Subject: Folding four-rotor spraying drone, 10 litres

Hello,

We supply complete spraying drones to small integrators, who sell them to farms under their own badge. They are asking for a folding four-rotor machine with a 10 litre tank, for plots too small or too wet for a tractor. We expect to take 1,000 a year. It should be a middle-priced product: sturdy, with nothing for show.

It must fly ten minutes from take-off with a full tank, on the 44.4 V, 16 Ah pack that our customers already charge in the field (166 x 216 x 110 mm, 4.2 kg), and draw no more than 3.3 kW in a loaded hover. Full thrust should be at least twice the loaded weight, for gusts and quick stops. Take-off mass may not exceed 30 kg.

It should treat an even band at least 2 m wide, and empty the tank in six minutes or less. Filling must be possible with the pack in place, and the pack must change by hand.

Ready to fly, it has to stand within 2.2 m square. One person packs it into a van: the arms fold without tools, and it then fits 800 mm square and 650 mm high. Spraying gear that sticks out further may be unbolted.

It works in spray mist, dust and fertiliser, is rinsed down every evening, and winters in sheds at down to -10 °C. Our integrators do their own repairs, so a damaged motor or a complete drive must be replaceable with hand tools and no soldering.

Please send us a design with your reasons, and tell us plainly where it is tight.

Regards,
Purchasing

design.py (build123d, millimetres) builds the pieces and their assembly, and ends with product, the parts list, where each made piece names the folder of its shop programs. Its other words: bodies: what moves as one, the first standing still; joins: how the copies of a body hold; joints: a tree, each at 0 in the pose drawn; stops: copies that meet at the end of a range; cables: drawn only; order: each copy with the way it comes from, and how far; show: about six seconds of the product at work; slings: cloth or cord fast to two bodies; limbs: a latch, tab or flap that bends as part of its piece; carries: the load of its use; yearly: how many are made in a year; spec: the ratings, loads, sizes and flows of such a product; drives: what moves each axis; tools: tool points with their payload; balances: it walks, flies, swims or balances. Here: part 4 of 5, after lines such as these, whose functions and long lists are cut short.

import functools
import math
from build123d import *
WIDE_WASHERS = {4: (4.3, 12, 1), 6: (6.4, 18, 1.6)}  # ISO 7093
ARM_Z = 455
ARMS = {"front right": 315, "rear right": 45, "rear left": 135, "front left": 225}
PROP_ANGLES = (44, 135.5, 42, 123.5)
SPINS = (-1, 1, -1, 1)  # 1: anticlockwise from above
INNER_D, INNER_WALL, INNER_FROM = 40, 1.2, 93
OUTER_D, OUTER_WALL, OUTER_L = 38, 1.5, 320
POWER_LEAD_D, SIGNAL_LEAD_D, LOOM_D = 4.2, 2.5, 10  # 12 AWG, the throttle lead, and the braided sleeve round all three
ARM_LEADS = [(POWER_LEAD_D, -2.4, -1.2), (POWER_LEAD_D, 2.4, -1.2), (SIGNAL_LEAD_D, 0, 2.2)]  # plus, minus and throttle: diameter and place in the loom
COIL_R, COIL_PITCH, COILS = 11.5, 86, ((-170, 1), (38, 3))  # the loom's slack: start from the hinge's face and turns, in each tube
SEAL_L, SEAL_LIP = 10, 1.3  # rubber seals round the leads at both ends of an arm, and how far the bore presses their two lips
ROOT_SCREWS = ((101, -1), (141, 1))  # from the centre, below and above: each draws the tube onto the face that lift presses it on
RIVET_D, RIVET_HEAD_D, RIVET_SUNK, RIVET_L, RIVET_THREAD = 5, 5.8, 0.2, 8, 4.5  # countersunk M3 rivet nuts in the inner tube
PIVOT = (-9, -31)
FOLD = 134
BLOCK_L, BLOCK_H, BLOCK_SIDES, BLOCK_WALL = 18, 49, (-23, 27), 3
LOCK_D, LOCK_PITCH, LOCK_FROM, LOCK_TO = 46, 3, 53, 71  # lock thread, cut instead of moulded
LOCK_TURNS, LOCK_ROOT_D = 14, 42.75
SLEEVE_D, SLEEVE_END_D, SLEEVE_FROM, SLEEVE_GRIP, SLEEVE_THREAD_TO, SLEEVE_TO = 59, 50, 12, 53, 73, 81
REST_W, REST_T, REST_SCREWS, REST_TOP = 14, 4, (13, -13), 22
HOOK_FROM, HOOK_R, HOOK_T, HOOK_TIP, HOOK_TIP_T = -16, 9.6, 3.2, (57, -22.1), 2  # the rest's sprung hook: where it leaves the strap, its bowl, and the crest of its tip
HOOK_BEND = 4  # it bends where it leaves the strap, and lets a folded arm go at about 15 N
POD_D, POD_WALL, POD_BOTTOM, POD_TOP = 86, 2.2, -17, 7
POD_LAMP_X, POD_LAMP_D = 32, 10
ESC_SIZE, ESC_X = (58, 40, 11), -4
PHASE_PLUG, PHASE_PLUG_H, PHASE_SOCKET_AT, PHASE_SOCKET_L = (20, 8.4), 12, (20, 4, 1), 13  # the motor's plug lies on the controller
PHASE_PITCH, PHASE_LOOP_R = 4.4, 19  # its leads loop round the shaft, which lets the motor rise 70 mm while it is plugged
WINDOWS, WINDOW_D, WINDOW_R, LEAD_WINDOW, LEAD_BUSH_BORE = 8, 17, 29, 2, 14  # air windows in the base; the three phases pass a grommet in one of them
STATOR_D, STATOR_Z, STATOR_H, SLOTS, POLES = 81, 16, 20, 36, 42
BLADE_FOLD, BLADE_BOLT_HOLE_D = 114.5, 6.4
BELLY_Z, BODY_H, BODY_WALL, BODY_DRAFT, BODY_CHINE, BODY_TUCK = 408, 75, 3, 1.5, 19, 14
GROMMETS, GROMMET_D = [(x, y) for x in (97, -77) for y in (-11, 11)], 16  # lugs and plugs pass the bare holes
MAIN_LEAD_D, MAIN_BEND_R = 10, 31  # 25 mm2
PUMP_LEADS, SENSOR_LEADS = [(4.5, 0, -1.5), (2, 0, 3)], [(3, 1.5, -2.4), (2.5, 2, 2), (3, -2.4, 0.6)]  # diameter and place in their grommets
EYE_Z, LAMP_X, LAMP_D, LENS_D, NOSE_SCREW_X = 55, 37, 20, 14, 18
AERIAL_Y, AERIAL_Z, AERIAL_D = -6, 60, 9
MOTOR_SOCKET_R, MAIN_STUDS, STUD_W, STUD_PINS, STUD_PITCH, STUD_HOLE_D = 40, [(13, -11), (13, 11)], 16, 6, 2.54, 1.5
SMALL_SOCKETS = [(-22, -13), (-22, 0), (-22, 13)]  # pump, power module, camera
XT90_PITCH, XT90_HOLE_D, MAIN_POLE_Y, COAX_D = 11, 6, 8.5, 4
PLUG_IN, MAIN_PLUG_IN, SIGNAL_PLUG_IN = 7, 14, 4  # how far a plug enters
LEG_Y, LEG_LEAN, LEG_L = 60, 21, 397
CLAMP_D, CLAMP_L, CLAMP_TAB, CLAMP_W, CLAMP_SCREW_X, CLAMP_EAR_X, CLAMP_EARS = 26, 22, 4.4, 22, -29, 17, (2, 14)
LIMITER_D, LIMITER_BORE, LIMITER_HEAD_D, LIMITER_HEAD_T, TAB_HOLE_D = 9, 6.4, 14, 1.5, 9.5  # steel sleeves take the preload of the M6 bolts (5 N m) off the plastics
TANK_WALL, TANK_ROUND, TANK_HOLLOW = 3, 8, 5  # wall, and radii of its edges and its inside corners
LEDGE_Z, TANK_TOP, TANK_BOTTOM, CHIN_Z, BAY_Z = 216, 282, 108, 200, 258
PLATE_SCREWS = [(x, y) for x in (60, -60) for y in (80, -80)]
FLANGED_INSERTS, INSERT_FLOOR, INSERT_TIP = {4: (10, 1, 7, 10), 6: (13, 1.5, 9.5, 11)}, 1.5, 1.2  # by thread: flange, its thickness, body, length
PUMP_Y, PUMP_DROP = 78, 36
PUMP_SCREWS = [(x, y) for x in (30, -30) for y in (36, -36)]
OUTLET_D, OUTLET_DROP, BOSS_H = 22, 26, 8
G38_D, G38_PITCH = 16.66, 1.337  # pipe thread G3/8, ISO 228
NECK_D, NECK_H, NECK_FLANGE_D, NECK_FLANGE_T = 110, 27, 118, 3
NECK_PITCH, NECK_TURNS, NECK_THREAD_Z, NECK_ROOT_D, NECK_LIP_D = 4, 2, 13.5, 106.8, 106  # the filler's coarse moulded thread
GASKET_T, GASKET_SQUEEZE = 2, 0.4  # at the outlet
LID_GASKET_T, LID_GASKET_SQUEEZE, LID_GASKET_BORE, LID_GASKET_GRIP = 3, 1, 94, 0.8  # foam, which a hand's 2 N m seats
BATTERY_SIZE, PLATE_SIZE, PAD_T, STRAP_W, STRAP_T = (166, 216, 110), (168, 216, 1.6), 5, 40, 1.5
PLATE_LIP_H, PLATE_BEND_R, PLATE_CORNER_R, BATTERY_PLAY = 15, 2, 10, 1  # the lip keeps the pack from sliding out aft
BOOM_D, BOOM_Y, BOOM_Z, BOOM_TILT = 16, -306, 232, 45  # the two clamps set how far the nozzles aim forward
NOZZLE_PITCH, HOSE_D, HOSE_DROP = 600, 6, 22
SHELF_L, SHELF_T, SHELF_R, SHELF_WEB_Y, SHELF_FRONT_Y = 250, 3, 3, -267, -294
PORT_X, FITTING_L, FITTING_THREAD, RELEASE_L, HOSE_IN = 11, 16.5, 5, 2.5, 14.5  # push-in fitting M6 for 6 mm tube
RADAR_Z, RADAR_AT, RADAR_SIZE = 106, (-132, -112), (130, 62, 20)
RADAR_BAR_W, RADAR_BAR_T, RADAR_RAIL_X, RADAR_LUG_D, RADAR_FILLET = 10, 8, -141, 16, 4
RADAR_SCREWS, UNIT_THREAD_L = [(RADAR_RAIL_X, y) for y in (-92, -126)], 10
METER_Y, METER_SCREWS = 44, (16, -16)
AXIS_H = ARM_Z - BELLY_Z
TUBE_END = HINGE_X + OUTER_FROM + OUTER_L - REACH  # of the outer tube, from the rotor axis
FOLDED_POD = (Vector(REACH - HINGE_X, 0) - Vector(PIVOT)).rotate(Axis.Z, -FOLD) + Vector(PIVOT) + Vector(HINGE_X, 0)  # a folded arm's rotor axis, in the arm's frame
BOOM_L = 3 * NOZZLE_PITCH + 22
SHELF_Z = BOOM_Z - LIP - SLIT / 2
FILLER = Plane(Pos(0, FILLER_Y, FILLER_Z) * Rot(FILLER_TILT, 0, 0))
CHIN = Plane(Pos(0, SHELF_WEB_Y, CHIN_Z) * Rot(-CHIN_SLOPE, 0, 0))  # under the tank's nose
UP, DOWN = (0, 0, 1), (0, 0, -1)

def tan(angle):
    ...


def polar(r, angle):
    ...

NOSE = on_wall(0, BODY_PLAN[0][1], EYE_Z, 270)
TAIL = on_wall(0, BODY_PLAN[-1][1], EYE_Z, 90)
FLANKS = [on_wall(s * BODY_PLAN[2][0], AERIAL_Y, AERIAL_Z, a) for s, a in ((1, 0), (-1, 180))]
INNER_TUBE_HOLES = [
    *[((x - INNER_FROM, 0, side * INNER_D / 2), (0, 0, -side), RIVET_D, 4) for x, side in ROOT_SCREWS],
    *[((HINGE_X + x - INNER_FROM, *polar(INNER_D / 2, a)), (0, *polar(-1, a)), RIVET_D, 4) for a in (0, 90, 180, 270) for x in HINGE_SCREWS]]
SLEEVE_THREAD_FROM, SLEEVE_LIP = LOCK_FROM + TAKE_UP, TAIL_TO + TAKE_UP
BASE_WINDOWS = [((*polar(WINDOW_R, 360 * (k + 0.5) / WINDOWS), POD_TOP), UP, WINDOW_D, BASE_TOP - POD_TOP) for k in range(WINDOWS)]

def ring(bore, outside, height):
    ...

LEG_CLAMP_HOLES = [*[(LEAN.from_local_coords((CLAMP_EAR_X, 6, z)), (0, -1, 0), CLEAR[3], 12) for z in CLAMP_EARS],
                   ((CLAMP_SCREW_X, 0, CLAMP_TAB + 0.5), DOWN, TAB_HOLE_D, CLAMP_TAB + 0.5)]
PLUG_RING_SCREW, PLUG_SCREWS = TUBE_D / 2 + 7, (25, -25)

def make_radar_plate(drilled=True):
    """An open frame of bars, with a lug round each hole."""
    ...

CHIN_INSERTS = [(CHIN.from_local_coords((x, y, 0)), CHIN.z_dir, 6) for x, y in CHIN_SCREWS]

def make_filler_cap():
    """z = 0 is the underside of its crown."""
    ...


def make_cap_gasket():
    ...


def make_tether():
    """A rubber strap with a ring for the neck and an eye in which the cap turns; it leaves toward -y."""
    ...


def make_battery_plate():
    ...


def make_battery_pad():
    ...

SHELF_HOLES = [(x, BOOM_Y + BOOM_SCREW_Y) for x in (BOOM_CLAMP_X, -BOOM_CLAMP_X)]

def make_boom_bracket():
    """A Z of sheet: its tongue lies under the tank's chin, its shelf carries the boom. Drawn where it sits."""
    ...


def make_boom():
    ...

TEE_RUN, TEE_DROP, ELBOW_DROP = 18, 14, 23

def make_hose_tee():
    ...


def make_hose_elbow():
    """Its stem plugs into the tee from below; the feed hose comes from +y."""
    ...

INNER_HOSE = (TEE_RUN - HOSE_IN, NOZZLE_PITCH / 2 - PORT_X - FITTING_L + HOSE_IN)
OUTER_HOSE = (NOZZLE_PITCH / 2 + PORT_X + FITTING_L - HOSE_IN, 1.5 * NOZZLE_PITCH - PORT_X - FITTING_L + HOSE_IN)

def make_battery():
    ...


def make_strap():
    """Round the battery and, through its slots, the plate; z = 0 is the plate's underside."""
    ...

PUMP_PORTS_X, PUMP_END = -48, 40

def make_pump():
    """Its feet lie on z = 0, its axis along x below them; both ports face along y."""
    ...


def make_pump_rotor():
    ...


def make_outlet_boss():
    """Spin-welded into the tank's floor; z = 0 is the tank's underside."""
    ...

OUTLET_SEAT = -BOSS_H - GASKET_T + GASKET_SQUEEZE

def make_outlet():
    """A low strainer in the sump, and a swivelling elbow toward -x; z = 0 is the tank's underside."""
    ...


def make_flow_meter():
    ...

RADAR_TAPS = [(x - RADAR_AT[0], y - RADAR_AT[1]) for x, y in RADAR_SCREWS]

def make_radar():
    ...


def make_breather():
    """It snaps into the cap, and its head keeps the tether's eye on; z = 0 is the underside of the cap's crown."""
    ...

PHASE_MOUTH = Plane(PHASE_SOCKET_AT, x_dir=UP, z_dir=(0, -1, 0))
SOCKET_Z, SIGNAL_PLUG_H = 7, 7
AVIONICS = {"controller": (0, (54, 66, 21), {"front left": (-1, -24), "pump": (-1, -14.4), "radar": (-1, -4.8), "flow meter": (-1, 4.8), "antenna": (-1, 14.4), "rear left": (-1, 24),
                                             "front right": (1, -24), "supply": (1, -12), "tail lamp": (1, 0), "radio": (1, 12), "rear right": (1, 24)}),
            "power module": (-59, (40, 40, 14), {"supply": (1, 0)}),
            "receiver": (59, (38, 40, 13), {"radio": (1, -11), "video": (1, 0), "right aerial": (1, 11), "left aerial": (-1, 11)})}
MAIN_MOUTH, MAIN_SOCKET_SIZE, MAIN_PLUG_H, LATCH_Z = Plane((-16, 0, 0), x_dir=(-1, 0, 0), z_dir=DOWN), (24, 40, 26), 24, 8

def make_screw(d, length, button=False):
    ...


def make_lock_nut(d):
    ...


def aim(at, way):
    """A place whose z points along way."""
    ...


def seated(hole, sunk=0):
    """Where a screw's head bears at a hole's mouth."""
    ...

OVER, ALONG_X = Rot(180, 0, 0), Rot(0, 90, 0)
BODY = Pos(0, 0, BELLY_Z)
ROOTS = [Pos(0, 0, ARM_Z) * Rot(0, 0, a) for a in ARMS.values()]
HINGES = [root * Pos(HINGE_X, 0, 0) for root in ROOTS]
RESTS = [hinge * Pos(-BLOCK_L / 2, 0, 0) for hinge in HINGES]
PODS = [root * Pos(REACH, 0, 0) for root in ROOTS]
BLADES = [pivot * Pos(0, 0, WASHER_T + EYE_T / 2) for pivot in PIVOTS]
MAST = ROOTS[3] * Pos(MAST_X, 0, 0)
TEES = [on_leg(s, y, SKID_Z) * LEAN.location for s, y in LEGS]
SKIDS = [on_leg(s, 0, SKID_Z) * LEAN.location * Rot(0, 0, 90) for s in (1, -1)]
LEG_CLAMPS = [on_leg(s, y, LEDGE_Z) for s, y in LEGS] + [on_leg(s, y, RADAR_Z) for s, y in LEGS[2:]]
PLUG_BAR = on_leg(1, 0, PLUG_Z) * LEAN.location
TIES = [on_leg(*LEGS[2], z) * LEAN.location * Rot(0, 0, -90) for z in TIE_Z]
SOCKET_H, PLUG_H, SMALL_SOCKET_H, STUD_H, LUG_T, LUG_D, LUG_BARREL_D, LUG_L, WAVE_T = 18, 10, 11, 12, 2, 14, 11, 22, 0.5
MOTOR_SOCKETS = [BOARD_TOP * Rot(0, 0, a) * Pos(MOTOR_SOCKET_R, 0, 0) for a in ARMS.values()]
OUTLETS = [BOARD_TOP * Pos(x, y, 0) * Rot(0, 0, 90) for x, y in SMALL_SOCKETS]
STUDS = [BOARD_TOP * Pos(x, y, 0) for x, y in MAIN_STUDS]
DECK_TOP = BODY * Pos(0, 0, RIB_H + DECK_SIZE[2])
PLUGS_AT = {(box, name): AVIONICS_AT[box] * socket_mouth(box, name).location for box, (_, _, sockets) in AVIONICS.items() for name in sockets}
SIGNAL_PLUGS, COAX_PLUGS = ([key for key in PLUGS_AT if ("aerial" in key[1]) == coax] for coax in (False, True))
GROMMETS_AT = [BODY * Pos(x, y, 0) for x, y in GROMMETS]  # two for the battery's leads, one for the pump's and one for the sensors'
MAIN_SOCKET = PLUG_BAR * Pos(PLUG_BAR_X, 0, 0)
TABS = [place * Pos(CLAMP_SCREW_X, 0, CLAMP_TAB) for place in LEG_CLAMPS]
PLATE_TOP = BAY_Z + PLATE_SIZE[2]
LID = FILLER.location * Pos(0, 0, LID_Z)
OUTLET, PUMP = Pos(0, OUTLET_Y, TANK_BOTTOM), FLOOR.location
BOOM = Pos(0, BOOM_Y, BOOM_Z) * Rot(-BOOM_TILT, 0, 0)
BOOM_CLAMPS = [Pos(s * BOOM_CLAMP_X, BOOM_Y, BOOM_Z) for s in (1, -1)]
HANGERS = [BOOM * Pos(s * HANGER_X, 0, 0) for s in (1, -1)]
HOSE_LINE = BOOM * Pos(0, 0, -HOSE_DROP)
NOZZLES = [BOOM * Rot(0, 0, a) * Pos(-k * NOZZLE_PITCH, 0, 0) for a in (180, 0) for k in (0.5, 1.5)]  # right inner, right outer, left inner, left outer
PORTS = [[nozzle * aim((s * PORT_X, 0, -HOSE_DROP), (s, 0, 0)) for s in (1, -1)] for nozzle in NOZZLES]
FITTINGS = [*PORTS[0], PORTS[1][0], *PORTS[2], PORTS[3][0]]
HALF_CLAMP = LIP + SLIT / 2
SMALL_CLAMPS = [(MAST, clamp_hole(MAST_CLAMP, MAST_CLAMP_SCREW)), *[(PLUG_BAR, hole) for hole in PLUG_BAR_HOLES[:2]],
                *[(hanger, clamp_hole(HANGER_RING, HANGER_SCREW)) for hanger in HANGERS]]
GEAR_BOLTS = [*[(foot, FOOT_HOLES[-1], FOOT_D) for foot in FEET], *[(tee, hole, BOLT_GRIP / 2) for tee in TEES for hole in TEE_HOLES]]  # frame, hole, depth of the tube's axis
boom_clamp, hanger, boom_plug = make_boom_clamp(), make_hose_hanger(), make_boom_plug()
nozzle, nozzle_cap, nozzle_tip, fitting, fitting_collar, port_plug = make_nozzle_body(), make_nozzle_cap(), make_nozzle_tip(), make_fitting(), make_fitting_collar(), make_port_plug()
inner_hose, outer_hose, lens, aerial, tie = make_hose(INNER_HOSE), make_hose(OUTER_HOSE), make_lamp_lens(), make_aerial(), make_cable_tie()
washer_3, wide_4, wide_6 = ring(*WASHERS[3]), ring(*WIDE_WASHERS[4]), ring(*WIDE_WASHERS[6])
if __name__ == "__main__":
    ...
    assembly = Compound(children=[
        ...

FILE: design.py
        LID * make_filler_cap(),  # Filler cap-1
        LID * Pos(0, 0, -LID_GASKET_T) * make_cap_gasket(),  # Cap gasket-1
        LID * make_breather(),  # Breather-1
        FILLER.location * Pos(0, 0, NECK_FLANGE_T) * make_tether(),  # Tether-1
        OUTLET * make_outlet_boss(),  # Outlet boss-1
        OUTLET * Pos(0, 0, OUTLET_SEAT) * ring(G38_D, 24, GASKET_T),  # Outlet gasket-1
        OUTLET * make_outlet(),  # Tank outlet-1
        Pos(0, 0, BAY_Z) * make_battery_plate(),  # Battery plate-1
        *[Pos(x, y, PLATE_TOP) * wide_4 for x, y in PLATE_SCREWS],  # Bay washer
        *[Pos(x, y, PLATE_TOP + WIDE_WASHERS[4][2]) * make_screw(4, 10, True) for x, y in PLATE_SCREWS],  # Bay screw
        Pos(0, 0, PLATE_TOP) * make_battery_pad(),  # Battery pad-1
        Pos(0, 0, PLATE_TOP + PAD_T) * make_battery(),  # Battery-1
        Pos(0, 0, BAY_Z) * make_strap(),  # Battery strap-1
        PUMP * make_pump(),  # Pump-1
        PUMP * Pos(PUMP_END, 0, -PUMP_DROP) * make_pump_rotor(),  # Pump rotor-1
        *[PUMP * Pos(x, y, -3) * OVER * wide_4 for x, y in PUMP_SCREWS],  # Pump washer
        *[PUMP * Pos(x, y, -3 - WIDE_WASHERS[4][2]) * OVER * make_screw(4, 12) for x, y in PUMP_SCREWS],  # Pump screw
        Pos(0, 0, RADAR_Z - RADAR_BAR_T) * make_radar_plate(),  # Radar plate-1
        *[place * Pos(0, 0, LIMITER_HEAD_T) * make_screw(6, 25) for place in TABS[4:]],  # Radar bolt
        *[place * Pos(CLAMP_SCREW_X, 0, -RADAR_BAR_T) * OVER * make_lock_nut(6) for place in LEG_CLAMPS[4:]],  # Radar nut
        Pos(*RADAR_AT, RADAR_Z - RADAR_BAR_T - RADAR_SIZE[2]) * make_radar(),  # Height radar-1
        *[Pos(x, y, RADAR_Z) * make_screw(4, 16, True) for x, y in RADAR_SCREWS],  # Radar screw
        Pos(RADAR_RAIL_X, METER_Y, RADAR_Z) * make_flow_meter(),  # Flow meter-1
        *[Pos(RADAR_RAIL_X, METER_Y + y, RADAR_Z - RADAR_BAR_T) * OVER * make_screw(4, 16, True) for y in METER_SCREWS],  # Meter screw
        Location() * make_boom_bracket(),  # Boom bracket-1
        *[seated(hole, -SHELF_T) * wide_6 for hole in CHIN_INSERTS],  # Chin washer
        *[seated(hole, -SHELF_T - WIDE_WASHERS[6][2]) * make_screw(6, 12, True) for hole in CHIN_INSERTS],  # Chin screw
        BOOM * Pos(-BOOM_L / 2, 0, 0) * make_boom(),  # Boom-1
        *[BOOM * Rot(0, 0, a) * Pos(BOOM_L / 2, 0, 0) * ALONG_X * boom_plug for a in (0, 180)],  # Boom plug
        *[place * boom_clamp for place in BOOM_CLAMPS],  # Boom clamp
        *[Pos(x, y, BOOM_Z + HALF_CLAMP) * make_screw(4, 20) for x, y in SHELF_HOLES],  # Boom screw
        *[Pos(x, y, SHELF_Z - SHELF_T) * OVER * make_lock_nut(4) for x, y in SHELF_HOLES],  # Boom nut
        *[place * hanger for place in HANGERS],  # Hose hanger
        HOSE_LINE * make_hose_tee(),  # Hose tee-1
        HOSE_LINE * make_hose_elbow(),  # Hose elbow-1
        *[HOSE_LINE * aim((s * TEE_RUN, 0, 0), (s, 0, 0)) * fitting_collar for s in (1, -1)],  # Tee collar
        HOSE_LINE * Pos(0, 0, -TEE_DROP - 4) * ring(8, 12, 4),  # Branch collar-1
        *[HOSE_LINE * Rot(0, 0, a) * Pos(INNER_HOSE[0], 0, 0) * inner_hose for a in (0, 180)],  # Inner line
        *[HOSE_LINE * Rot(0, 0, a) * Pos(OUTER_HOSE[0], 0, 0) * outer_hose for a in (0, 180)],  # Outer line
        *[place * nozzle for place in NOZZLES],  # Nozzle body
        *[place * nozzle_cap for place in NOZZLES],  # Nozzle cap
        *[place * nozzle_tip for place in NOZZLES],  # Nozzle tip
        *[place * fitting for place in FITTINGS],  # Fitting
        *[place * Pos(0, 0, FITTING_L) * fitting_collar for place in FITTINGS],  # Fitting collar
        *[PORTS[k][1] * port_plug for k in (1, 3)],  # Port plug
    ])


def point(place, x=0, y=0, z=0):
    return [round(v, 3) for v in (place * Pos(x, y, z)).position]


def way(place, x=0, y=0, z=0):
    return [round(v, 6) for v in ((place * Pos(x, y, z)).position - place.position).normalized()]


def copies(name, count, group=0):
    """The names of one group of a piece's copies."""
    return [f"{name}-{group * count + k + 1}" for k in range(count)]


def pairs(first, second, how):
    """Joins, one for each name of the first list; a single second name serves them all."""
    return [[a, second if isinstance(second, str) else second[k], how] for k, a in enumerate(first)]


def put(names, direction=UP, travel=30):
    return {"put": [names] if isinstance(names, str) else names, "from": list(direction), "travel": travel}


def made(folder, material, finish, **more):
    return {"folder": folder, "material": material, "finish": finish, **more}


def unit(name, material, finish, grams, **more):
    return {"bought": name, "material": material, "finish": finish, "grams": grams, **more}


def standard(name, finish="stainless steel"):
    return {"bought": name, "finish": finish}


def thread(male, d, pitch, start, end):
    return {"male": male, "d": d, "pitch": pitch, "from": list(start), "to": list(end)}


NYLON, ALLOY, SHEET = "PA6-GF30", "aluminium 6061-T6", "aluminium 5052-H32"
BLACK, ANODISED, CARBON = "#17181a plastic", "black anodised", "#2a2d31 plastic"
MOTOR = "frameless brushless outrunner motor 8120, 100 KV, 36 slots, 42 poles, 44.4 V 3200 W"
NOZZLE = "clamp-on flat-fan spray nozzle 110-015 with anti-drip valve and strainer, for 16 mm boom"
PUMP_UNIT = "brushless motor 44.4 V 60 W with driver and diaphragm pump head, 5 L/min, with bleed valve and a bypass valve that opens at 4.5 bar"
CAMERA = "FPV camera with two LED lamps, 12 to 60 V 8 W"
PUSH_IN, PUSH_TEE = "push-in fitting M6, 6 mm tube, straight, 10 bar", "push-in reducing tee 6-8-6 mm, 10 bar"

PIECES = {
    "Body": made("body", NYLON, BLACK),
    "Canopy": made("canopy", "ABS", "#3cb52a paint"),
    "Canopy seal": made("canopy_seal", "foam", "black foam"),  # closed-cell EPDM
    "Board cover": made("board_cover", NYLON, BLACK),
    "Cover gasket": made("cover_gasket", "foam", "black foam"),
    "Power board": made("power_board", "FR4", "green"),
    "Deck": made("deck", SHEET, ANODISED),
    "Inner tube": made("inner_tube", ALLOY, ANODISED),
    "Root collar": made("root_collar", "rubber EPDM", "black rubber"),
    "Inner hinge": made("inner_hinge", NYLON, BLACK),
    "Outer hinge": made("outer_hinge", NYLON, BLACK, threads=[thread(True, LOCK_D, LOCK_PITCH, (LOCK_FROM, 0, 0), (LOCK_TO, 0, 0))]),
    "Lock sleeve": made("lock_sleeve", NYLON, "#24262a plastic", threads=[thread(False, LOCK_D, LOCK_PITCH, (0, 0, SLEEVE_THREAD_FROM), (0, 0, SLEEVE_THREAD_TO))]),
    "Pivot bush": made("pivot_bush", "brass C360", "brass"),
    "Pivot spacer": made("pivot_spacer", "stainless steel 304", "stainless steel"),
    "Arm rest": made("arm_rest", "PA6", BLACK),  # unfilled, so that its hook springs
    "Motor mount": made("motor_mount", "aluminium A380", "#17181a paint"),
    "Tube clamp": made("tube_clamp", "aluminium A380", "#17181a paint"),
    "Motor base": made("motor_base", ALLOY, ANODISED),
    "Rotor cap": made("rotor_cap", ALLOY, ANODISED),
    "Flux ring": made("flux_ring", "mild steel S235", "#17181a paint"),
    "Rotor shaft": made("rotor_shaft", "stainless steel 303", "stainless steel"),
    "Hub": made("hub", ALLOY, ANODISED),
    "Hub plate": made("hub_plate", ALLOY, ANODISED),
    "Blade bush": made("blade_bush", "stainless steel 303", "stainless steel"),
    "Eye bush": made("eye_bush", "brass C360", "brass"),
    "Clockwise blade": made("blade_cw", "PA6-CF30", "#3d434c plastic"),
    "Anticlockwise blade": made("blade_ccw", "PA6-CF30", "#3d434c plastic"),
    "Mast clamp": made("mast_clamp", NYLON, BLACK),
    "Mast": made("mast", ALLOY, ANODISED),
    "Leg socket": made("leg_socket", NYLON, BLACK),
    "Leg": made("leg", ALLOY, ANODISED),
    "Skid tee": made("skid_tee", NYLON, BLACK),
    "Skid": made("skid", ALLOY, ANODISED),
    "Skid sleeve": made("skid_sleeve", "foam", "#26282b foam"),
    "Leg clamp": made("leg_clamp", NYLON, BLACK),
    "Ledge sleeve": made("ledge_sleeve", "stainless steel 303", "stainless steel"),
    "Tab sleeve": made("tab_sleeve", "stainless steel 303", "stainless steel"),
    "Plug bar": made("plug_bar", NYLON, BLACK),
    "Tank": made("tank", "HDPE", "#e4e8ea plastic"),
    "Filler neck": made("filler_neck", "HDPE", BLACK),
    "Filler cap": made("filler_cap", "PP", "#1d2024 plastic"),
    "Cap gasket": made("cap_gasket", "foam", "black foam"),
    "Tether": made("tether", "rubber EPDM", "black rubber"),
    "Battery plate": made("battery_plate", SHEET, ANODISED),
    "Battery pad": made("battery_pad", "foam", "black foam"),
    "Radar plate": made("radar_plate", SHEET, ANODISED),
    "Boom bracket": made("boom_bracket", SHEET, ANODISED),
    "Boom clamp": made("boom_clamp", NYLON, BLACK),
    "Hose hanger": made("hose_hanger", NYLON, BLACK),
    "Outer tube": unit(f"carbon fibre tube 38 x 35, cut to {OUTER_L} and drilled", "carbon fibre", CARBON, 85),
    "Boom": unit("carbon fibre tube 16 x 14, cut to 1822", "carbon fibre", "#1b1d21 plastic", 133),
    "Stator": unit(MOTOR, "silicon steel", "steel", 290),
    "Winding": unit(MOTOR, "copper", "copper", 110),
    "Magnet ring": unit(MOTOR, "NdFeB", "nickel", 70),
    "Speed controller": unit("potted field-oriented speed controller, 44.4 V 80 A", "potted electronics", BLACK, 75),
    "Pod lamp": unit("potted LED navigation lamp 5 V 0.5 W", "PC", "#e8e8e0 plastic", 3),
    "Tail lamp": unit("potted LED status lamp 5 V 0.5 W", "PC", "#e8e8e0 plastic", 6),
    "Bearing outer ring": {"bought": "BEARING 6901"},
    "Bearing inner ring": {"bought": "BEARING 6901"},
    "Circlip": unit("shaft circlip DIN 471 12 x 1, groove 11.5 x 1.1", "stainless spring steel", "stainless steel", 0.5, flexible=True),
    **{name: unit("acetal thrust washer 10.2 x 22 x 1, thickness within 0.05", "POM", BLACK, 0.4) for name in ("Thrust washer", "Friction washer")},
    "Blade spring": unit("disc spring DIN 2093 C, 20 x 10.2 x 0.5, 254 N", "stainless spring steel", "stainless steel", 0.9, flexible=True),
    "Terminal washer": standard("DIN137 M6"),
    "Pivot washer": standard("ISO7089 M5"),
    "Root washer": standard("ISO7089 M3"),
    **{name: unit(f"closed flanged heat-set insert M{d} x {FLANGED_INSERTS[d][3]}, knurled and grooved", "brass", "brass", grams,
                  threads=[thread(False, d, pitch, (0, 0, 0), (0, 0, INSERT_FLOOR - FLANGED_INSERTS[d][3]))]) for name, d, pitch, grams in (("Tank insert", 4, 0.7, 2.7), ("Chin insert", 6, 1, 5.1))},
    **{name: unit("large washer ISO7093 M4, 12 x 1, stainless steel", "stainless steel", "stainless steel", 0.8) for name in ("Bay washer", "Pump washer")},
    **{name: unit("large washer ISO7093 M6, 18 x 1.6, stainless steel", "stainless steel", "stainless steel", 2.8) for name in ("Ledge washer", "Chin washer")},
    "Tube rivet": unit("stainless steel blind rivet 4 x 10, dome, grip 4.5 to 6.5", "stainless steel", "stainless steel", 1.5, set=True),
    "Rivet nut": unit("blind rivet nut M3, countersunk head, sheet 1-2, aluminium", "aluminium", "aluminium", 0.3,
                      threads=[thread(False, 3, 0.5, (0, 0, RIVET_THREAD - RIVET_L), (0, 0, -RIVET_L))]),
    "Flight controller": unit("spraying flight controller with inertial sensors and barometer, 5 V 3 W", "aluminium", "#30343a paint", 90),
    "Power module": unit("power module with fuse, 11 to 60 V in, 5 V 3 A out", "aluminium", "#30343a paint", 40),
    "Receiver": unit("2.4 GHz control, telemetry and video receiver, 5 V 2 W", "ABS", BLACK, 25),
    "Aerial": unit("2.4 GHz whip aerial on a panel stub", "TPE", BLACK, 14),
    "Satellite antenna": unit("GNSS receiver and compass puck, 5 V 0.5 W", "ABS", "white plastic", 45),
    "Camera": unit(CAMERA, "aluminium", BLACK, 60, threads=[thread(False, 3, 0.5, (x, 0, -BODY_WALL), (x, 0, -BODY_WALL - 7)) for x in (NOSE_SCREW_X, -NOSE_SCREW_X)]),
    "Lamp lens": unit(CAMERA, "PC", "#f1f0dc plastic", 1),
    "Height radar": unit("24 GHz terrain radar, CAN, 5 V 2 W", "ASA", "#75787a plastic", 120,
                         threads=[thread(False, 4, 0.7, (x, y, RADAR_SIZE[2]), (x, y, RADAR_SIZE[2] - UNIT_THREAD_L)) for x, y in RADAR_TAPS]),
    "Flow meter": unit("turbine flow meter for 12 mm hose, 5 V", "POM", BLACK, 50, threads=[thread(False, 4, 0.7, (0, y, 0), (0, y, UNIT_THREAD_L)) for y in METER_SCREWS]),
    "Battery": unit("lithium polymer battery pack 12S 44.4 V 16 Ah in a hard case, with 250 A fuse, protection and thermistor", "PC", "#101214 plastic", 4200),
    "Battery strap": unit("hook-and-loop battery strap 40 x 750 with buckle", "fabric", "black fabric", 29),
    "Main socket": unit("anti-spark panel socket, two poles, 300 A, for 25 mm2", "PA6", BLACK, 55, threads=[thread(False, 3, 0.5, (0, y, 0), (-6, y, 0)) for y in PLUG_SCREWS]),
    "Battery plug": unit("latching anti-spark plug, two poles, 300 A, for 25 mm2", "PA6", BLACK, 45),
    "Motor socket": unit("XT90 board socket, 90 A", "PA6", "#e8b010 plastic", 7),
    "Motor plug": unit("XT90 cable plug, 90 A", "PA6", "#e8b010 plastic", 7),
    "Phase plug": unit("keyed and sealed three-pole motor plug, 4 mm bullets, 80 A", "PA6", "#e8b010 plastic", 7),
    "Small socket": unit("XT30 board socket, 15 A", "PA6", "#e8b010 plastic", 1),
    "Small plug": unit("XT30 cable plug, 15 A", "PA6", "#e8b010 plastic", 1),
    "Signal plug": unit("keyed signal plug, up to 4 poles, 3 A", "PA6", "white plastic", 0.3),
    "Coax plug": unit("snap-on coaxial plug MCX", "brass", "brass", 0.8),
    "Main terminal": unit("solder power terminal M6, 36 pins, 300 A", "brass", "tin", 24, threads=[thread(False, 6, 1, (0, 0, STUD_H), (0, 0, 0))]),
    "Ring lug": unit("tubular cable lug M6, 25 mm2", "copper", "tin", 10),
    "Grommet": unit("slit rubber cable bush, 16 mm hole, 3 mm panel, for one 10 mm lead", "rubber EPDM", "black rubber", 1),
    "Pump grommet": unit("slit rubber cable bush, 16 mm hole, 3 mm panel, for two leads", "rubber EPDM", "black rubber", 1.5),
    "Sensor grommet": unit("slit rubber cable bush, 16 mm hole, 3 mm panel, for three leads", "rubber EPDM", "black rubber", 1.5),
    "Phase grommet": unit("silicone cable bush, 17 mm hole, 14 mm bore, 4.5 mm panel", "silicone", "black rubber", 0.8),
    "Duct seal": unit("slit sealing insert for three leads, 30 mm bore", "rubber EPDM", "black rubber", 8),
    "Tube seal": unit("slit sealing insert for three leads, 35 mm bore", "rubber EPDM", "black rubber", 11),
    "Cable tie": unit("cable tie 3.6 x 140, nylon, 180 N", "PA6", "white plastic", 0.5, flexible=True),
    "Boom plug": unit("tube end plug for tube dia. 16", "LDPE", BLACK, 1),
    "Pump": unit(PUMP_UNIT, "PP and aluminium", BLACK, 300),
    "Pump rotor": unit(PUMP_UNIT, "aluminium, on a stainless steel shaft", ANODISED, 80),
    "Outlet boss": unit("spin-weld tank boss G3/8", "HDPE", "#e4e8ea plastic", 4, threads=[thread(False, G38_D, G38_PITCH, (0, 0, -BOSS_H), (0, 0, TANK_WALL))]),
    "Outlet gasket": unit("flat gasket for G3/8, 24 x 2", "rubber EPDM", "black rubber", 0.6),
    "Tank outlet": unit("tank outlet G3/8 with strainer and swivelling 12 mm push-in elbow", "POM", BLACK, 20, threads=[thread(True, G38_D, G38_PITCH, (0, 0, OUTLET_SEAT), (0, 0, 1))]),
    "Breather": unit("snap-in tank breather, 12 mm hole, lets air in at 5 mbar and no liquid out", "rubber EPDM", "black rubber", 2),
    "Nozzle body": unit(NOZZLE, "POM", "#22252a plastic", 30, threads=[thread(False, 6, 1, (s * PORT_X, 0, -HOSE_DROP), (s * (PORT_X - FITTING_THREAD - 2), 0, -HOSE_DROP)) for s in (1, -1)]),
    "Nozzle cap": unit(NOZZLE, "POM", "#0a9470 plastic", 6),
    "Nozzle tip": unit(NOZZLE, "POM", "#e2bd4a plastic", 2),
    "Fitting": unit(PUSH_IN, "brass", "#d9c9a0 paint", 11, threads=[thread(True, 6, 1, (0, 0, 0), (0, 0, -FITTING_THREAD))]),
    "Fitting collar": unit(PUSH_IN, "POM", "#2440b8 plastic", 0.3),
    "Port plug": unit("screw plug M6 with seal", "POM", BLACK, 1, threads=[thread(True, 6, 1, (0, 0, 0), (0, 0, -FITTING_THREAD))]),
    "Hose tee": unit(PUSH_TEE, "POM", BLACK, 8),
    "Tee collar": unit(PUSH_TEE, "POM", "#2440b8 plastic", 0.3),
    "Branch collar": unit(PUSH_TEE, "POM", "#2440b8 plastic", 0.4),
    "Hose elbow": unit("plug-in elbow 8 mm, 10 bar", "POM", BLACK, 6),
    "Inner line": unit(f"polyurethane tube 6 x 4, cut to {INNER_HOSE[1] - INNER_HOSE[0]:.0f}", "TPU", BLACK, 5, tube=HOSE_D),
    "Outer line": unit(f"polyurethane tube 6 x 4, cut to {OUTER_HOSE[1] - OUTER_HOSE[0]:.0f}", "TPU", BLACK, 11, tube=HOSE_D),
    # screws without a locking nut go in with a thread lock that suits plastics, except at the terminals and on the board
    **{name: standard(size) for size, names in {
        "ISO7380 M3x8": ("Canopy screw", "Deck screw"), "ISO7380 M3x10": ("Cover screw", "Hinge screw", "Rest screw", "Plug screw"), "ISO7380 M3x12": ("Root screw",),
        "ISO7380 M4x8": ("Pod screw",), "ISO7380 M4x10": ("Bay screw",), "ISO7380 M4x12": ("Plate screw",), "ISO7380 M4x16": ("Radar screw", "Meter screw"), "ISO7380 M6x12": ("Terminal screw", "Chin screw"),
        "ISO4762 M3x8": ("Hub screw",), "ISO4762 M3x12": ("Clamp screw",), "ISO4762 M3x16": ("Ear screw", "Lip screw"), "ISO4762 M3x30": ("Motor screw",),
        "ISO4762 M4x12": ("Socket screw", "Pump screw"), "ISO4762 M4x20": ("Boom screw",), "ISO4762 M4x35": ("Gear bolt",), "ISO4762 M5x60": ("Pivot bolt",),
        "ISO4762 M6x25": ("Radar bolt",), "ISO4762 M6x40": ("Tank screw",), "TAPPING 2.9x9.5": ("Board screw",), "ISO10511 M3": ("Ear nut", "Lip nut"),
        "ISO10511 M4": ("Gear nut", "Boom nut"), "ISO7040 M5": ("Pivot nut",), "ISO7040 M6": ("Radar nut", "Ledge nut", "Blade nut")}.items() for name in names},
    "Blade bolt": standard("ISO7380 M6x30", "blackened steel"),
    "Camera screw": standard("ISO7380 M3x8", "blackened steel"),
    **{name: standard(size, "brass") for size, names in {
        "INSERT M3x6": ("Post insert", "Cover insert", "Rest insert"), "INSERT M4x6": ("Leg insert",)}.items() for name in names},
}

BODIES = {"frame": ["Body-1"], "filler cap": ["Filler cap-1", "Cap gasket-1", "Breather-1"], "pump rotor": ["Pump rotor-1"]}
JOINTS, STOPS, DRIVES, JOINS, LIMBS, ARM_STEPS, PROP_STEPS, CABLES, FOLDED_BLADES = [], [], [], [], [], [], [], [], {}
RED, DARK, CLEAR_HOSE = "#b3161c rubber", "black rubber", "#c9d2d4 plastic"
FLAT = Location()


def cable(d, finish, *stations):
    """Each station: body, frame, point and direction in that frame."""
    CABLES.append({"d": d, "finish": finish, "through": [[body, point(place, *at), way(place, *heading)] for body, place, at, heading in stations]})


def route(*stations):
    """Stations on the frame, in the product's own coordinates."""
    return [("frame", FLAT, at, heading) for at, heading in stations]


def swept(body, place, points, radii):
    """Stations along straight runs between points, with a bend of the given radius at each inner one."""
    points = [Vector(p) for p in points]
    runs = [(b - a).normalized() for a, b in zip(points, points[1:])]
    stations = [(points[0], runs[0])]
    for corner, before, after, r in zip(points[1:], runs, runs[1:], radii):
        angle, normal = before.get_angle(after), before.cross(after)
        start, parts = corner - before * r * tan(angle / 2), math.ceil(angle / 24)
        centre = start + normal.cross(before).normalized() * r
        for turned in (angle * k / parts for k in range(parts + 1)):
            stations.append((centre + (start - centre).rotate(Axis((0, 0, 0), normal), turned), before.rotate(Axis((0, 0, 0), normal), turned)))
    stations.append((points[-1], runs[-1]))
    return [(body, place, at, heading) for k, (at, heading) in enumerate(stations) if k == 0 or (at - stations[k - 1][0]).length > 0.1]


def phase_lead(aside):
    """Corners and radii of one phase, from its plug round the shaft and up through the grommet."""
    x, y, z = PHASE_MOUTH.from_local_coords((0, 0, PHASE_PLUG_H))
    centre, r, top = Vector(x - PHASE_LOOP_R, y, z), PHASE_LOOP_R + aside, STATOR_Z - 2
    window = Vector(*BASE_WINDOWS[LEAD_WINDOW][0][:2], z) - centre
    leave = math.degrees(math.atan2(window.Y, window.X) + math.acos(PHASE_LOOP_R / window.length))
    foot = centre + window + Vector(polar(aside, leave)) + Vector(polar(1.6, leave - 90))  # its bend lies in the middle of the grommet
    corners = [(r, 0), (r, -r), (-r * tan((270 - leave) / 2), -r)]
    return [*(centre + Vector(p) for p in corners), foot, (foot.X, foot.Y, top)], (r, r, top - z)


def plugged(box, name):
    """The station at which a lead leaves its plug on the deck."""
    return "frame", PLUGS_AT[box, name], (0, 0, SIGNAL_PLUG_H), UP


def coil(start, turns, t):
    """A place on the slack of an arm's loom, t turns along it."""
    r = COIL_R * math.sin(math.pi * min(0.5, t, turns - t)) ** 2
    return Vector(start + COIL_PITCH * t, *polar(r, 360 * t))


# The sleeved loom is held in a seal at each end of the arm and is stiff enough to bow back into the tubes; its slack is more than the 60 mm that the fold draws.
INNER_COIL, OUTER_COIL = ([(coil(start, turns, k / 4), coil(start, turns, k / 4 + 0.01) - coil(start, turns, k / 4 - 0.01)) for k in range(4 * turns + 1)] for start, turns in COILS)
OUT, BACK, FORE = (1, 0, 0), (0, 1, 0), (0, -1, 0)
DECK_Z = point(DECK_TOP)[2]

for k, (corner, angle) in enumerate(ARMS.items()):
    one = lambda name: f"{name}-{k + 1}"
    each = lambda name, count: copies(name, count, k)
    root, hinge, pod = ROOTS[k], HINGES[k], PODS[k]
    out, inward, aside = way(root, 1), way(root, -1), way(root, 0, 1)
    arm, rotor = f"{corner} arm", f"{corner} rotor"
    blades = copies("Clockwise blade" if SPINS[k] < 0 else "Anticlockwise blade", 2, k // 2)
    outer_rings, inner_rings, washers = each("Bearing outer ring", 2), each("Bearing inner ring", 2), each("Friction washer", 2)
    rivets, eyes, discs = each("Rivet nut", len(INNER_TUBE_HOLES)), each("Eye bush", 2), each("Blade spring", 4)
    catch = [f"Arm rest-{(k - 1) % 4 + 1}", one("Motor mount")]
    BODIES[arm] = [*map(one, ("Outer hinge", "Outer tube", "Motor mount", "Tube clamp", "Speed controller", "Pod lamp", "Motor base", "Stator", "Winding", "Phase grommet", "Tube seal")),
                   *map(one, ("Tube rivet", "Pod screw", "Phase plug")), *each("Clamp screw", 4), *each("Motor screw", 4), *outer_rings]
    BODIES[f"{corner} sleeve"] = [one("Lock sleeve")]
    BODIES[rotor] = [*map(one, ("Rotor cap", "Flux ring", "Magnet ring", "Rotor shaft", "Circlip", "Hub", "Hub plate")), *inner_rings, *washers, *each("Thrust washer", 2),
                     *each("Hub screw", 4), *each("Plate screw", 2), *each("Blade bush", 2), *discs, *each("Blade bolt", 2), *each("Blade nut", 2)]
    toward_hinge = 90 if (angle - PROP_ANGLES[k]) % 360 > 180 else -90
    folded = {f"{corner} blade 1": toward_hinge, f"{corner} blade 2": -toward_hinge}
    FOLDED_BLADES.update(folded)
    JOINTS += [
        {"name": f"{corner} fold", "type": "hinge", "on": "frame", "moves": arm, "at": point(hinge, *PIVOT), "axis": DOWN, "range": [0, FOLD],
         "after": {f"{corner} lock": 360 * LOCK_TURNS, **folded, f"{corner} clip": HOOK_BEND}, "holds_by": catch},  # the pod's rib itself cams the clip aside
        # the sleeve is off its thread after five turns, and slides the rest of the way
        {"name": f"{corner} lock", "type": "screw", "on": arm, "moves": f"{corner} sleeve", "at": point(hinge), "axis": out, "pitch": LOCK_PITCH, "range": [0, 360 * LOCK_TURNS], "comes_out": True},
        {"name": rotor, "type": "hinge", "on": arm, "moves": rotor, "at": point(pod), "axis": [0, 0, SPINS[k]]}]
    STOPS += [{"joint": f"{corner} lock", "at": 0, "between": [one("Lock sleeve"), one("Inner hinge")]},
              {"joint": f"{corner} fold", "at": 0, "between": [one("Outer hinge"), one("Inner hinge")]},
              {"joint": f"{corner} fold", "at": FOLD, "between": catch}]
    LIMBS.append({"name": f"{corner} clip", "of": catch[0], "box": [[-REST_W, 0, HOOK_FROM - 2 * HOOK_R], [REST_W, FOLDED_POD.X, HOOK_FROM]],
                  "at": point(RESTS[k - 1], 0, BLOCK_SIDES[1] + REST_T / 2, HOOK_FROM), "axis": way(RESTS[k - 1], -1), "range": [0, HOOK_BEND]})
    # 4,500 rpm is the motor's speed on a full pack; its propeller holds it to about 4,100. Cooled by its fan it gives 2.8 N m (29 A) for good.
    DRIVES.append({"joint": rotor, "by": [one("Stator"), one("Magnet ring")], "rated": 2.8, "peak": 5.5, "speed": 4500 * 6})
    for j, blade in enumerate(blades):
        name = f"{corner} blade {j + 1}"
        BODIES[name] = [blade, eyes[j]]
        JOINTS.append({"name": name, "type": "hinge", "on": rotor, "moves": name, "at": point(BLADES[2 * k + j]), "axis": UP, "range": [-BLADE_FOLD, BLADE_FOLD],
                       "holds_by": [washers[j], blade]})
        STOPS += [{"joint": name, "at": end, "between": [blade, one("Hub")]} for end in (-BLADE_FOLD, BLADE_FOLD)]
    # the shaft is bonded in its bearings with a retaining compound, and its circlip takes the thrust
    JOINS += [[one("Root collar"), one("Inner tube"), "press"], [one("Outer tube"), one("Outer hinge"), "glue"], [one("Tube clamp"), one("Outer tube"), "clamp"],
              [one("Speed controller"), one("Motor mount"), "glue"], [one("Pod lamp"), one("Motor mount"), "glue"], [one("Stator"), one("Motor base"), "glue"],
              [one("Rotor shaft"), one("Rotor cap"), "press"], [one("Flux ring"), one("Rotor cap"), "press"], [one("Magnet ring"), one("Flux ring"), "glue"],
              *pairs(each("Pivot bush", 2) + each("Rest insert", 2), one("Inner hinge"), "press"), *pairs(rivets, one("Inner tube"), "crimp"),
              *pairs(blades, eyes, "overmould"), [one("Phase plug"), one("Speed controller"), "press"],
              [one("Tube rivet"), one("Outer tube"), "stake"], [one("Duct seal"), "Body-1", "press"], [one("Tube seal"), one("Outer tube"), "press"], [one("Phase grommet"), one("Motor base"), "snap"],
              *pairs(outer_rings, one("Motor base"), "press"), *pairs(inner_rings, one("Rotor shaft"), "glue")]
    mast = [put("Mast clamp-1", inward, 140), put("Lip screw-1", way(MAST * seated(SMALL_CLAMPS[0][1]), z=1)), put("Lip nut-1", way(MAST * seated(SMALL_CLAMPS[0][1]), z=-1))]
    ARM_STEPS += [
        {"group": f"{corner} bell", "steps": [{"put": [one("Rotor cap")]}, put(one("Rotor shaft"), UP, 50), put(one("Flux ring"), DOWN, 50), put(one("Magnet ring"), DOWN, 50)]},
        {"group": f"{corner} motor", "steps": [
            {"put": [one("Motor base")]}, put([outer_rings[0], inner_rings[0]], DOWN, 15), put([outer_rings[1], inner_rings[1]], UP, 15), put(one("Phase grommet"), DOWN, 15),
            put([one("Stator"), one("Winding")]), put(f"@{corner} bell", UP, 50), put(one("Circlip"), DOWN, 10)]},
        {"group": f"{corner} pod", "steps": [
            {"put": [one("Motor mount")]}, put(one("Pod lamp"), DOWN, 15), put(one("Speed controller")), put(one("Tube clamp")), put(each("Clamp screw", 4)),
            {"put": [one("Phase plug")], "path": [[(PLUG_IN + 1) * v for v in way(pod, 0, -1)], [0, 0, 20]]}, put(f"@{corner} motor"), put(each("Motor screw", 4), DOWN, 40)]},
        {"group": f"{corner} outer arm", "steps": [{"put": [one("Outer hinge")]}, put(one("Outer tube"), out, 80), put(one("Tube rivet"), way(root, 0, -1), 15)]},
        {"group": f"{corner} inner tube", "steps": [
            {"put": [one("Inner tube")]}, put(rivets[0], DOWN, 10), put(rivets[1], UP, 10),
            *[put(rivets[2 * j + 2:2 * j + 4], way(root, 0, *polar(1, 90 * j)), 10) for j in range(4)]]},
        {"group": arm, "steps": [
            {"put": [one("Inner hinge")]}, put(each("Pivot bush", 2)[0], UP, 10), put(each("Pivot bush", 2)[1], DOWN, 10), put(each("Rest insert", 2), aside, 10),
            put(f"@{corner} inner tube", inward, 80), *[put(copies("Hinge screw", 2, 4 * k + j), way(root, 0, *polar(1, 90 * j)), 12) for j in range(4)],
            put(one("Arm rest"), aside, 15), put(each("Rest screw", 2), aside, 15), put(f"@{corner} outer arm", way(root, 0, -1), 80), put(one("Pivot spacer"), UP, 60),
            put(each("Pivot washer", 2)[0], UP, 10), put(each("Pivot washer", 2)[1], DOWN, 10), put(one("Pivot bolt"), UP, 70), put(one("Pivot nut"), DOWN, 20), put(one("Lock sleeve"), out, 330),
            put(one("Tube seal"), out, 15), put(f"@{corner} pod", out, 60), put(one("Pod screw"), DOWN, 15), *(mast if k == 3 else []), put(one("Root collar"), inward, 110)]},
        put(f"@{arm}", out, 90), *[put(each(name, 2)[j], (0, 0, side), 50) for j, (_, side) in enumerate(ROOT_SCREWS) for name in ("Root washer", "Root screw")],
        put(one("Duct seal"), inward, 15)]
    PROP_STEPS += [
        *[{"group": f"{corner} blade {j + 1}", "steps": [{"put": [eyes[j]]}, put(blade)]} for j, blade in enumerate(blades)],  # moulded in one
        {"group": f"{corner} propeller", "steps": [
            {"put": [one("Hub")]}, put(each("Blade bush", 2)), put(each("Thrust washer", 2)), *[put(f"@{corner} blade {j}") for j in (1, 2)], put(washers), put(discs[::2]), put(discs[1::2]),
            put(one("Hub plate")), put(each("Plate screw", 2)), put(each("Blade bolt", 2), UP, 40), put(each("Blade nut", 2), DOWN, 15)]},
        put(f"@{corner} propeller"), put(each("Hub screw", 4), UP, 40)]
    plug_top, esc_end = point(MOTOR_SOCKETS[k])[2] + SOCKET_H + PLUG_H - ARM_Z, ESC_X - ESC_SIZE[0] / 2
    sx, sy = (math.copysign(1, v) for v in out[:2])
    loom = lambda y, z: [("frame", root, (INNER_FROM, y, z), OUT), *[("frame", hinge, at + Vector(0, y, z), heading) for at, heading in INNER_COIL], ("frame", hinge, (-BLOCK_L, y, z), OUT),
                         *[(arm, hinge, at + Vector(0, y, z), heading) for at, heading in OUTER_COIL], (arm, pod, (TUBE_END - SEAL_L, y, z), OUT)]
    for (d, y, z), finish in zip(ARM_LEADS, (RED, DARK, "#d8d8d0 rubber")):
        start = [("frame", root, (MOTOR_SOCKET_R, math.copysign(XT90_PITCH / 2, y), plug_top), UP), ("frame", root, (MOTOR_SOCKET_R + 14, 2 * y, plug_top + 13), OUT)] if y else [
            plugged("controller", corner), *route(((sx * 57, sy * 27, DECK_Z - 2), (sx * 0.5, 0, -1)), ((sx * 52, sy * 38, ARM_Z + 9), (-sx * 0.4, sy, -0.5)))]
        cable(d, finish, *start, ("frame", root, (INNER_FROM - SEAL_L, y, z), OUT), *loom(y, z), (arm, pod, (TUBE_END, y, z), OUT), (arm, pod, (esc_end, y, z - 7), (1, 0, -0.3)))
    cable(LOOM_D, "black fabric", *loom(0, 0))
    cable(1.5, DARK, (arm, pod, (ESC_X + ESC_SIZE[0] / 2, 0, -8), OUT), (arm, pod, (POD_LAMP_X, 0, POD_BOTTOM + 3.2), DOWN))
    for shift in (-PHASE_PITCH, 0, PHASE_PITCH):  # the three phases
        cable(POWER_LEAD_D, DARK, *swept(arm, pod, *phase_lead(shift)))

JOINTS += [{"name": "pump", "type": "hinge", "on": "frame", "moves": "pump rotor", "at": point(PUMP, z=-PUMP_DROP), "axis": OUT},
           {"name": "filler cap", "type": "screw", "on": "frame", "moves": "filler cap", "at": point(LID), "axis": way(LID, z=1), "pitch": NECK_PITCH, "range": [0, (NECK_TURNS + 1) * 360], "comes_out": True}]
DRIVES.append({"joint": "pump", "by": ["Pump-1", "Pump rotor-1"], "rated": 0.15, "peak": 0.3, "speed": 3500 * 6})
DECK_UNITS = dict(zip(AVIONICS, ("Flight controller-1", "Power module-1", "Receiver-1")))
DECK_PLUGS = copies("Signal plug", len(SIGNAL_PLUGS)) + copies("Coax plug", len(COAX_PLUGS))

JOINS += [
    *pairs(copies("Post insert", 12) + copies("Cover insert", 4) + copies("Leg insert", 16), "Body-1", "press"),
    *pairs(copies("Grommet", 2) + ["Pump grommet-1", "Sensor grommet-1"] + copies("Aerial", 2), "Body-1", "snap"), *pairs(copies("Chin insert", 6) + copies("Tank insert", 12), "Tank-1", "press"),
    *pairs(DECK_PLUGS, [DECK_UNITS[box] for box, _ in SIGNAL_PLUGS + COAX_PLUGS], "press"),
    *pairs(copies("Motor socket", 4) + copies("Small socket", 3) + copies("Main terminal", 2), "Power board-1", "solder"),
    *pairs(copies("Motor plug", 4), copies("Motor socket", 4), "press"), *pairs(copies("Small plug", 3), copies("Small socket", 3), "press"),
    ["Battery plug-1", "Main socket-1", "snap"], *pairs(list(DECK_UNITS.values()), "Deck-1", "glue"),
    *pairs(["Canopy seal-1", "Tail lamp-1"], "Body-1", "glue"), ["Mast clamp-1", "Inner tube-4", "clamp"], ["Mast-1", "Mast clamp-1", "glue"], ["Satellite antenna-1", "Mast-1", "glue"],
    *pairs(copies("Leg clamp", 6), [f"Leg-{k}" for k in (1, 2, 3, 4, 3, 4)], "clamp"), *pairs(copies("Leg", 2), "Plug bar-1", "clamp"), *pairs(copies("Cable tie", 2), "Leg-3", "tie"),
    *[join for k in (0, 1) for join in pairs(copies("Skid sleeve", 2, k), f"Skid-{k + 1}", "press")],
    *pairs(["Filler neck-1", "Outlet boss-1"], "Tank-1", "weld"), ["Cap gasket-1", "Filler cap-1", "press"], ["Breather-1", "Filler cap-1", "snap"], ["Battery pad-1", "Battery plate-1", "glue"],
    ["Battery strap-1", "Battery-1", "tie"], ["Battery strap-1", "Battery plate-1", "tie"],
    *pairs(copies("Boom clamp", 2) + copies("Hose hanger", 2) + copies("Nozzle body", 4), "Boom-1", "clamp"), *pairs(copies("Boom plug", 2), "Boom-1", "press"),
    *pairs(copies("Inner line", 2) + ["Hose elbow-1"], "Hose tee-1", "press"), *pairs(copies("Inner line", 2), ["Fitting-1", "Fitting-4"], "press"),
    *pairs(copies("Outer line", 2) * 2, [f"Fitting-{k}" for k in (2, 5, 3, 6)], "press")]

LEFT, RIGHT = (-1, 0, 0), (1, 0, 0)
DOWN_LEG, UNDER_CHIN = [way(tee, z=-1) for tee in TEES], way(CHIN.location, z=-1)


def bolted(screw, nut, place):
    """Two steps: a screw from the way its head faces, then its nut."""
    return [put(screw, way(place, z=1), 40), put(nut, way(place, z=-1), 15)]


def gear_bolt(k):
    return bolted(f"Gear bolt-{k + 1}", f"Gear nut-{k + 1}", GEAR_BOLTS[k][0] * seated(GEAR_BOLTS[k][1]))


def lip_bolt(k):
    return bolted(f"Lip screw-{k + 1}", f"Lip nut-{k + 1}", SMALL_CLAMPS[k][0] * seated(SMALL_CLAMPS[k][1]))


def ear_bolts(k):
    return bolted(copies("Ear screw", 2, k), copies("Ear nut", 2, k), LEG_CLAMPS[k] * seated(LEG_CLAMP_HOLES[0]))


def boom_side(k, outward):
    """From the tee outward, each nozzle slides along the boom onto its line."""
    steps = [put(f"Boom clamp-{k + 1}", outward, 830)]
    for j, line in enumerate((f"Inner line-{k + 1}", f"Outer line-{k + 1}")):
        n, first = 2 * k + j + 1, 3 * k + 2 * j + 1
        far = [f"Port plug-{k + 1}"] if j else [f"Fitting-{first + 1}", f"Fitting collar-{first + 1}"]
        steps += [put(line, outward, 80),
                  {"group": f"nozzle {n}", "steps": [{"put": [f"Nozzle {part}-{n}" for part in ("body", "cap", "tip")]},
                                                     put([f"Fitting-{first}", f"Fitting collar-{first}"], [-v for v in outward], 10), put(far, outward, 10)]},
                  put(f"@nozzle {n}", outward, 50 if j else 640)]
    return steps + [put(f"Boom plug-{k + 1}", outward, 20)]


# Each motor is plugged in while it is held over its pod. The controller's loom is drawn through the bare arm, its slit seal follows, and the pod slides on; the pod's clamp is tightened
# after its screw has clocked it. Leads pass the belly's bare holes with their lugs and plugs on, and the slit grommets follow. The tank's nuts go on when the legs
# stand in its clamps. The tether's ring goes over the neck before the cap
ORDER = [
    {"put": ["Body-1"]}, put(copies("Post insert", 12)), put(copies("Cover insert", 4) + copies("Leg insert", 16), DOWN),
    {"group": "power board", "steps": [
        {"put": ["Power board-1"]}, put(copies("Motor socket", 4) + copies("Small socket", 3) + copies("Main terminal", 2)), put("Board cover-1", DOWN),
        put(copies("Board screw", 4)), put("Cover gasket-1")]},
    put("@power board", DOWN, 40), put(copies("Cover screw", 4), DOWN),
    *[put(f"Leg socket-{k + 1}", DOWN) for k in range(4)], put(copies("Socket screw", 16), DOWN, 14),
    put(copies("Leg", 2), DOWN_LEG[0], 60), *gear_bolt(0), *gear_bolt(1),
    {"group": "plug bar", "steps": [{"put": ["Plug bar-1"]}, put("Main socket-1", way(PLUG_BAR, -1)), put(copies("Plug screw", 2), way(PLUG_BAR, 1))]},
    put("@plug bar", DOWN_LEG[0], 360), *lip_bolt(1), *lip_bolt(2),
    put(copies("Ring lug", 2), UP, 80), put(copies("Terminal washer", 2), UP, 80), put(copies("Terminal screw", 2), UP, 80), put(copies("Grommet", 2), DOWN, 15),
    {"group": "tank", "steps": [
        {"put": ["Tank-1"]}, put(copies("Tank insert", 8)), put(copies("Tank insert", 4, 2), way(PUMP, z=-1)), put(copies("Chin insert", 6), UNDER_CHIN),
        put("Filler neck-1", way(LID, z=1)), put("Outlet boss-1", DOWN), put("Outlet gasket-1", DOWN), put("Tank outlet-1", DOWN, 40),
        put(copies("Leg clamp", 2), RIGHT), put(copies("Leg clamp", 2, 1), LEFT), put(copies("Ledge sleeve", 4), UP, 45), put(copies("Tank screw", 4), UP, 45),
        put("Battery plate-1"), put(copies("Bay washer", 4)), put(copies("Bay screw", 4)), put("Battery pad-1"),
        put(["Pump-1", "Pump rotor-1"], way(PUMP, z=-1)), put(copies("Pump washer", 4), way(PUMP, z=-1), 8), put(copies("Pump screw", 4), way(PUMP, z=-1), 14),
        put("Boom bracket-1", UNDER_CHIN, 45), put(copies("Chin washer", 6), UNDER_CHIN), put(copies("Chin screw", 6), UNDER_CHIN)]},
    put("@tank", DOWN_LEG[0], 260), put(copies("Leg", 2, 1), DOWN_LEG[2], 260), *gear_bolt(2), *gear_bolt(3), *[step for k in range(4) for step in ear_bolts(k)],
    put(copies("Ledge washer", 4), DOWN), put(copies("Ledge nut", 4), DOWN),
    {"group": "radar", "steps": [
        {"put": ["Radar plate-1"]}, put(copies("Leg clamp", 2, 2)), put(copies("Tab sleeve", 2)), put(copies("Radar bolt", 2), UP, 40), put(copies("Radar nut", 2), DOWN),
        put("Height radar-1", DOWN), put(copies("Radar screw", len(RADAR_SCREWS))), put("Flow meter-1"), put(copies("Meter screw", 2), DOWN)]},
    put("@radar", DOWN_LEG[2], 130), *ear_bolts(4), *ear_bolts(5), {"put": copies("Cable tie", 2), "in_place": "tied"},
    *[step for k in (0, 1) for step in (
        {"group": f"skid {k + 1}", "steps": [
            {"put": [f"Skid-{k + 1}"]}, put(f"Skid tee-{2 * k + 1}", FORE, 220), put(f"Skid tee-{2 * k + 2}", BACK, 220), *gear_bolt(4 + 4 * k), *gear_bolt(6 + 4 * k),
            *[put(f"Skid sleeve-{2 * k + j + 1}", way(SKIDS[k], s), 170) for j, s in enumerate((1, -1))]]},
        put(f"@skid {k + 1}", DOWN_LEG[2 * k], 40), *gear_bolt(5 + 4 * k), *gear_bolt(7 + 4 * k))],
    *ARM_STEPS, put("Mast-1"), put("Satellite antenna-1"),
    {"group": "boom", "steps": [
        {"put": ["Boom-1"]}, put("Hose hanger-2", LEFT, 880), *lip_bolt(4), *boom_side(1, LEFT), put(["Hose tee-1", *copies("Tee collar", 2), "Branch collar-1"], RIGHT, 20),
        put("Hose hanger-1", RIGHT, 880), *lip_bolt(3), *boom_side(0, RIGHT), put("Hose elbow-1", way(BOOM, z=-1))]},
    put("@boom", FORE, 60), put(copies("Boom screw", 2)), put(copies("Boom nut", 2), DOWN),
    put(copies("Motor plug", 4) + copies("Small plug", 3), UP, 80),
    {"put": ["Camera-1", *copies("Lamp lens", 2)], "path": [[12 * v for v in way(NOSE.location, z=-1)], [0, 0, 60]]}, put(copies("Camera screw", 2), way(NOSE.location, z=1)),
    put("Tail lamp-1", way(TAIL.location, z=1)), *[put(f"Aerial-{k + 1}", way(flank.location, z=1)) for k, flank in enumerate(FLANKS)],
    put("Deck-1"), put(copies("Deck screw", 4)), put(list(DECK_UNITS.values())),
    *[put([plug for plug, (box, name) in zip(DECK_PLUGS, SIGNAL_PLUGS + COAX_PLUGS) if AVIONICS[box][2][name][0] == side], (side, 0, 0), 12) for side in (1, -1)],
    put(["Pump grommet-1", "Sensor grommet-1"], DOWN, 15),
    put("Canopy seal-1"), put("Canopy-1", UP, 60), put(copies("Canopy screw", 8)), *PROP_STEPS,
    {"group": "filler cap", "steps": [{"put": ["Filler cap-1"]}, put("Cap gasket-1", way(LID, z=-1))]}, {**put("@filler cap", way(LID, z=1)), "lead": NECK_PITCH, "at": point(LID)}, {"put": ["Tether-1"], "in_place": "opened"},
    put("Breather-1", way(LID, z=1)), {"put": ["Battery-1"], "path": [[0, 0, PLATE_LIP_H - PAD_T], [0, 330, 0]]}, {"put": ["Battery strap-1"], "in_place": "threaded"},
    {"put": ["Battery plug-1"], "path": [[23 * v for v in way(PLUG_BAR, z=-1)], [150 * v for v in way(PLUG_BAR, 1)]]}]

# Leads in the body and down the legs
LUG_Z, SMALL_TOP = point(STUDS[0])[2] + STUD_H + LUG_BARREL_D / 2, point(OUTLETS[0])[2] + SMALL_SOCKET_H + PLUG_H
PACK_LEADS = [[(99, 74, 297), (99, 162, 312), (28, 162, 322)], [(116, 80, 301), (112, 174, 312), (16, 174, 322)]]  # corners between the plug and the pack's rear face
for finish, (x, y), (gx, gy), s, corners in zip((RED, DARK), MAIN_STUDS, GROMMETS, (-1, 1), PACK_LEADS):
    pole = lambda z: point(MAIN_SOCKET, MAIN_MOUTH.origin.X, s * MAIN_POLE_Y, z)
    top, bends = pole(MAIN_SOCKET_SIZE[2]), [MAIN_BEND_R] * 4
    knee = (gx, gy, top[2] + (top[0] - gx) / tan(LEG_LEAN))
    cable(MAIN_LEAD_D, finish, *swept("frame", FLAT, [(x + LUG_L, y, LUG_Z), (x + LUG_L + 6, y, LUG_Z), (gx, gy, LUG_Z + 13), knee, top], bends))
    cable(MAIN_LEAD_D, finish, *swept("frame", FLAT, [pole(-MAIN_PLUG_H), pole(-MAIN_PLUG_H - 38), *corners, (corners[-1][0], BATTERY_SIZE[1] / 2 - 3, corners[-1][2])], bends))
cable(3.5, DARK, *route(((*SMALL_SOCKETS[1], SMALL_TOP), UP), ((-40, -12, ARM_Z + 4), (-1, -1, 0.6)), ((-54, -38, DECK_Z - 2), (0, -0.6, 1)), ((-40, -52, DECK_Z + 9), (1, -0.3, 0)), ((-20, -56, DECK_Z + SOCKET_Z), OUT)))
cable(3, DARK, *route(((*SMALL_SOCKETS[2], SMALL_TOP), UP), ((-10, 0, ARM_Z + 6), (0.6, -1, 0)), ((6, -72, ARM_Z + 8), FORE), ((8, -84.2, DECK_Z - 1), UP), ((10, -104, DECK_Z + 9), FORE),
                      ((12, -134, DECK_Z + 3), (0, -1, -0.8))), ("frame", BODY * NOSE.location, (12, 0, -BODY_WALL - 18), UP))
for name, box, y in (("supply", "power module", -36), ("radio", "receiver", 31)):
    cable(3, DARK, plugged(box, name), *route(((56, y, DECK_Z + 14), (0, -y, 0))), plugged("controller", name)[:3] + (DOWN,))
cable(2.5, DARK, plugged("receiver", "video"), *route(((66, 24, DECK_Z + 20), FORE), ((64, -52, DECK_Z + 18), FORE), ((24, -132, DECK_Z + 5), (0, -1, -0.6))),
      ("frame", BODY * NOSE.location, (22, 4, -BODY_WALL - 18), UP))
cable(2.5, DARK, plugged("controller", "tail lamp"), *route(((48, 16, DECK_Z + 21), BACK), ((30, 80, DECK_Z + 19), (-0.5, 1, -0.2)), ((6, 124, DECK_Z + 5), (0, 1, -0.6))),
      ("frame", BODY * TAIL.location, (0, 0, -BODY_WALL - 3), UP))
for s, flank, name in zip((1, -1), FLANKS, ("right aerial", "left aerial")):
    cable(2, DARK, plugged("receiver", name), *route(((s * 72, 36, DECK_Z + 10), (s * 0.3, -1, 0)), ((s * 92, AERIAL_Y, DECK_Z + 4), (s, 0, -0.4))),
          ("frame", BODY * flank.location, (0, 0, -BODY_WALL - 4), UP))


def through(place, lead):
    """Stations of a lead on its way down through a grommet."""
    return [("frame", place, (*lead[1:], z), DOWN) for z in (AXIS_H - 8, BODY_WALL + 2, -2)]


def down_the_leg(radial, lateral):
    """Stations along the front left leg, through its ties."""
    return [("frame", TIES[0], (radial + 6, lateral + 8, 130), DOWN), ("frame", TIES[0], (radial + 6, lateral + 6, 40), DOWN),
            *[("frame", tie, (radial, lateral, 2), DOWN) for tie in TIES]]


cable(PUMP_LEADS[0][0], DARK, *route(((*SMALL_SOCKETS[0], SMALL_TOP), UP), ((-48, -12, ARM_Z - 2), LEFT)), *through(GROMMETS_AT[2], PUMP_LEADS[0])[1:], *route(((-100, -18, 385), (-1, -0.3, -0.5))),
      *down_the_leg(14.5, 0), *route(((-211, -34, 112), (-0.1, 0.3, -1)), ((-206, -4, 82), (0.5, 1, -0.3)), ((-130, 70, 84), (1, 0.5, 0.2))), ("frame", PUMP, (-66, 0, -PUMP_DROP), OUT))
cable(PUMP_LEADS[1][0], DARK, plugged("controller", "pump"), *through(GROMMETS_AT[2], PUMP_LEADS[1]), *route(((-104, -8, 389), (-1, 0, -1))),
      *down_the_leg(15.3, -3.6), *route(((-207, -32, 111), (-0.1, 0.3, -1)), ((-204, -6, 78), (0.5, 1, -0.3)), ((-130, 70, 80), (1, 0.5, 0.2))),
      ("frame", PUMP, (-66, 0, -PUMP_DROP - 4), OUT))  # sets the pump's speed
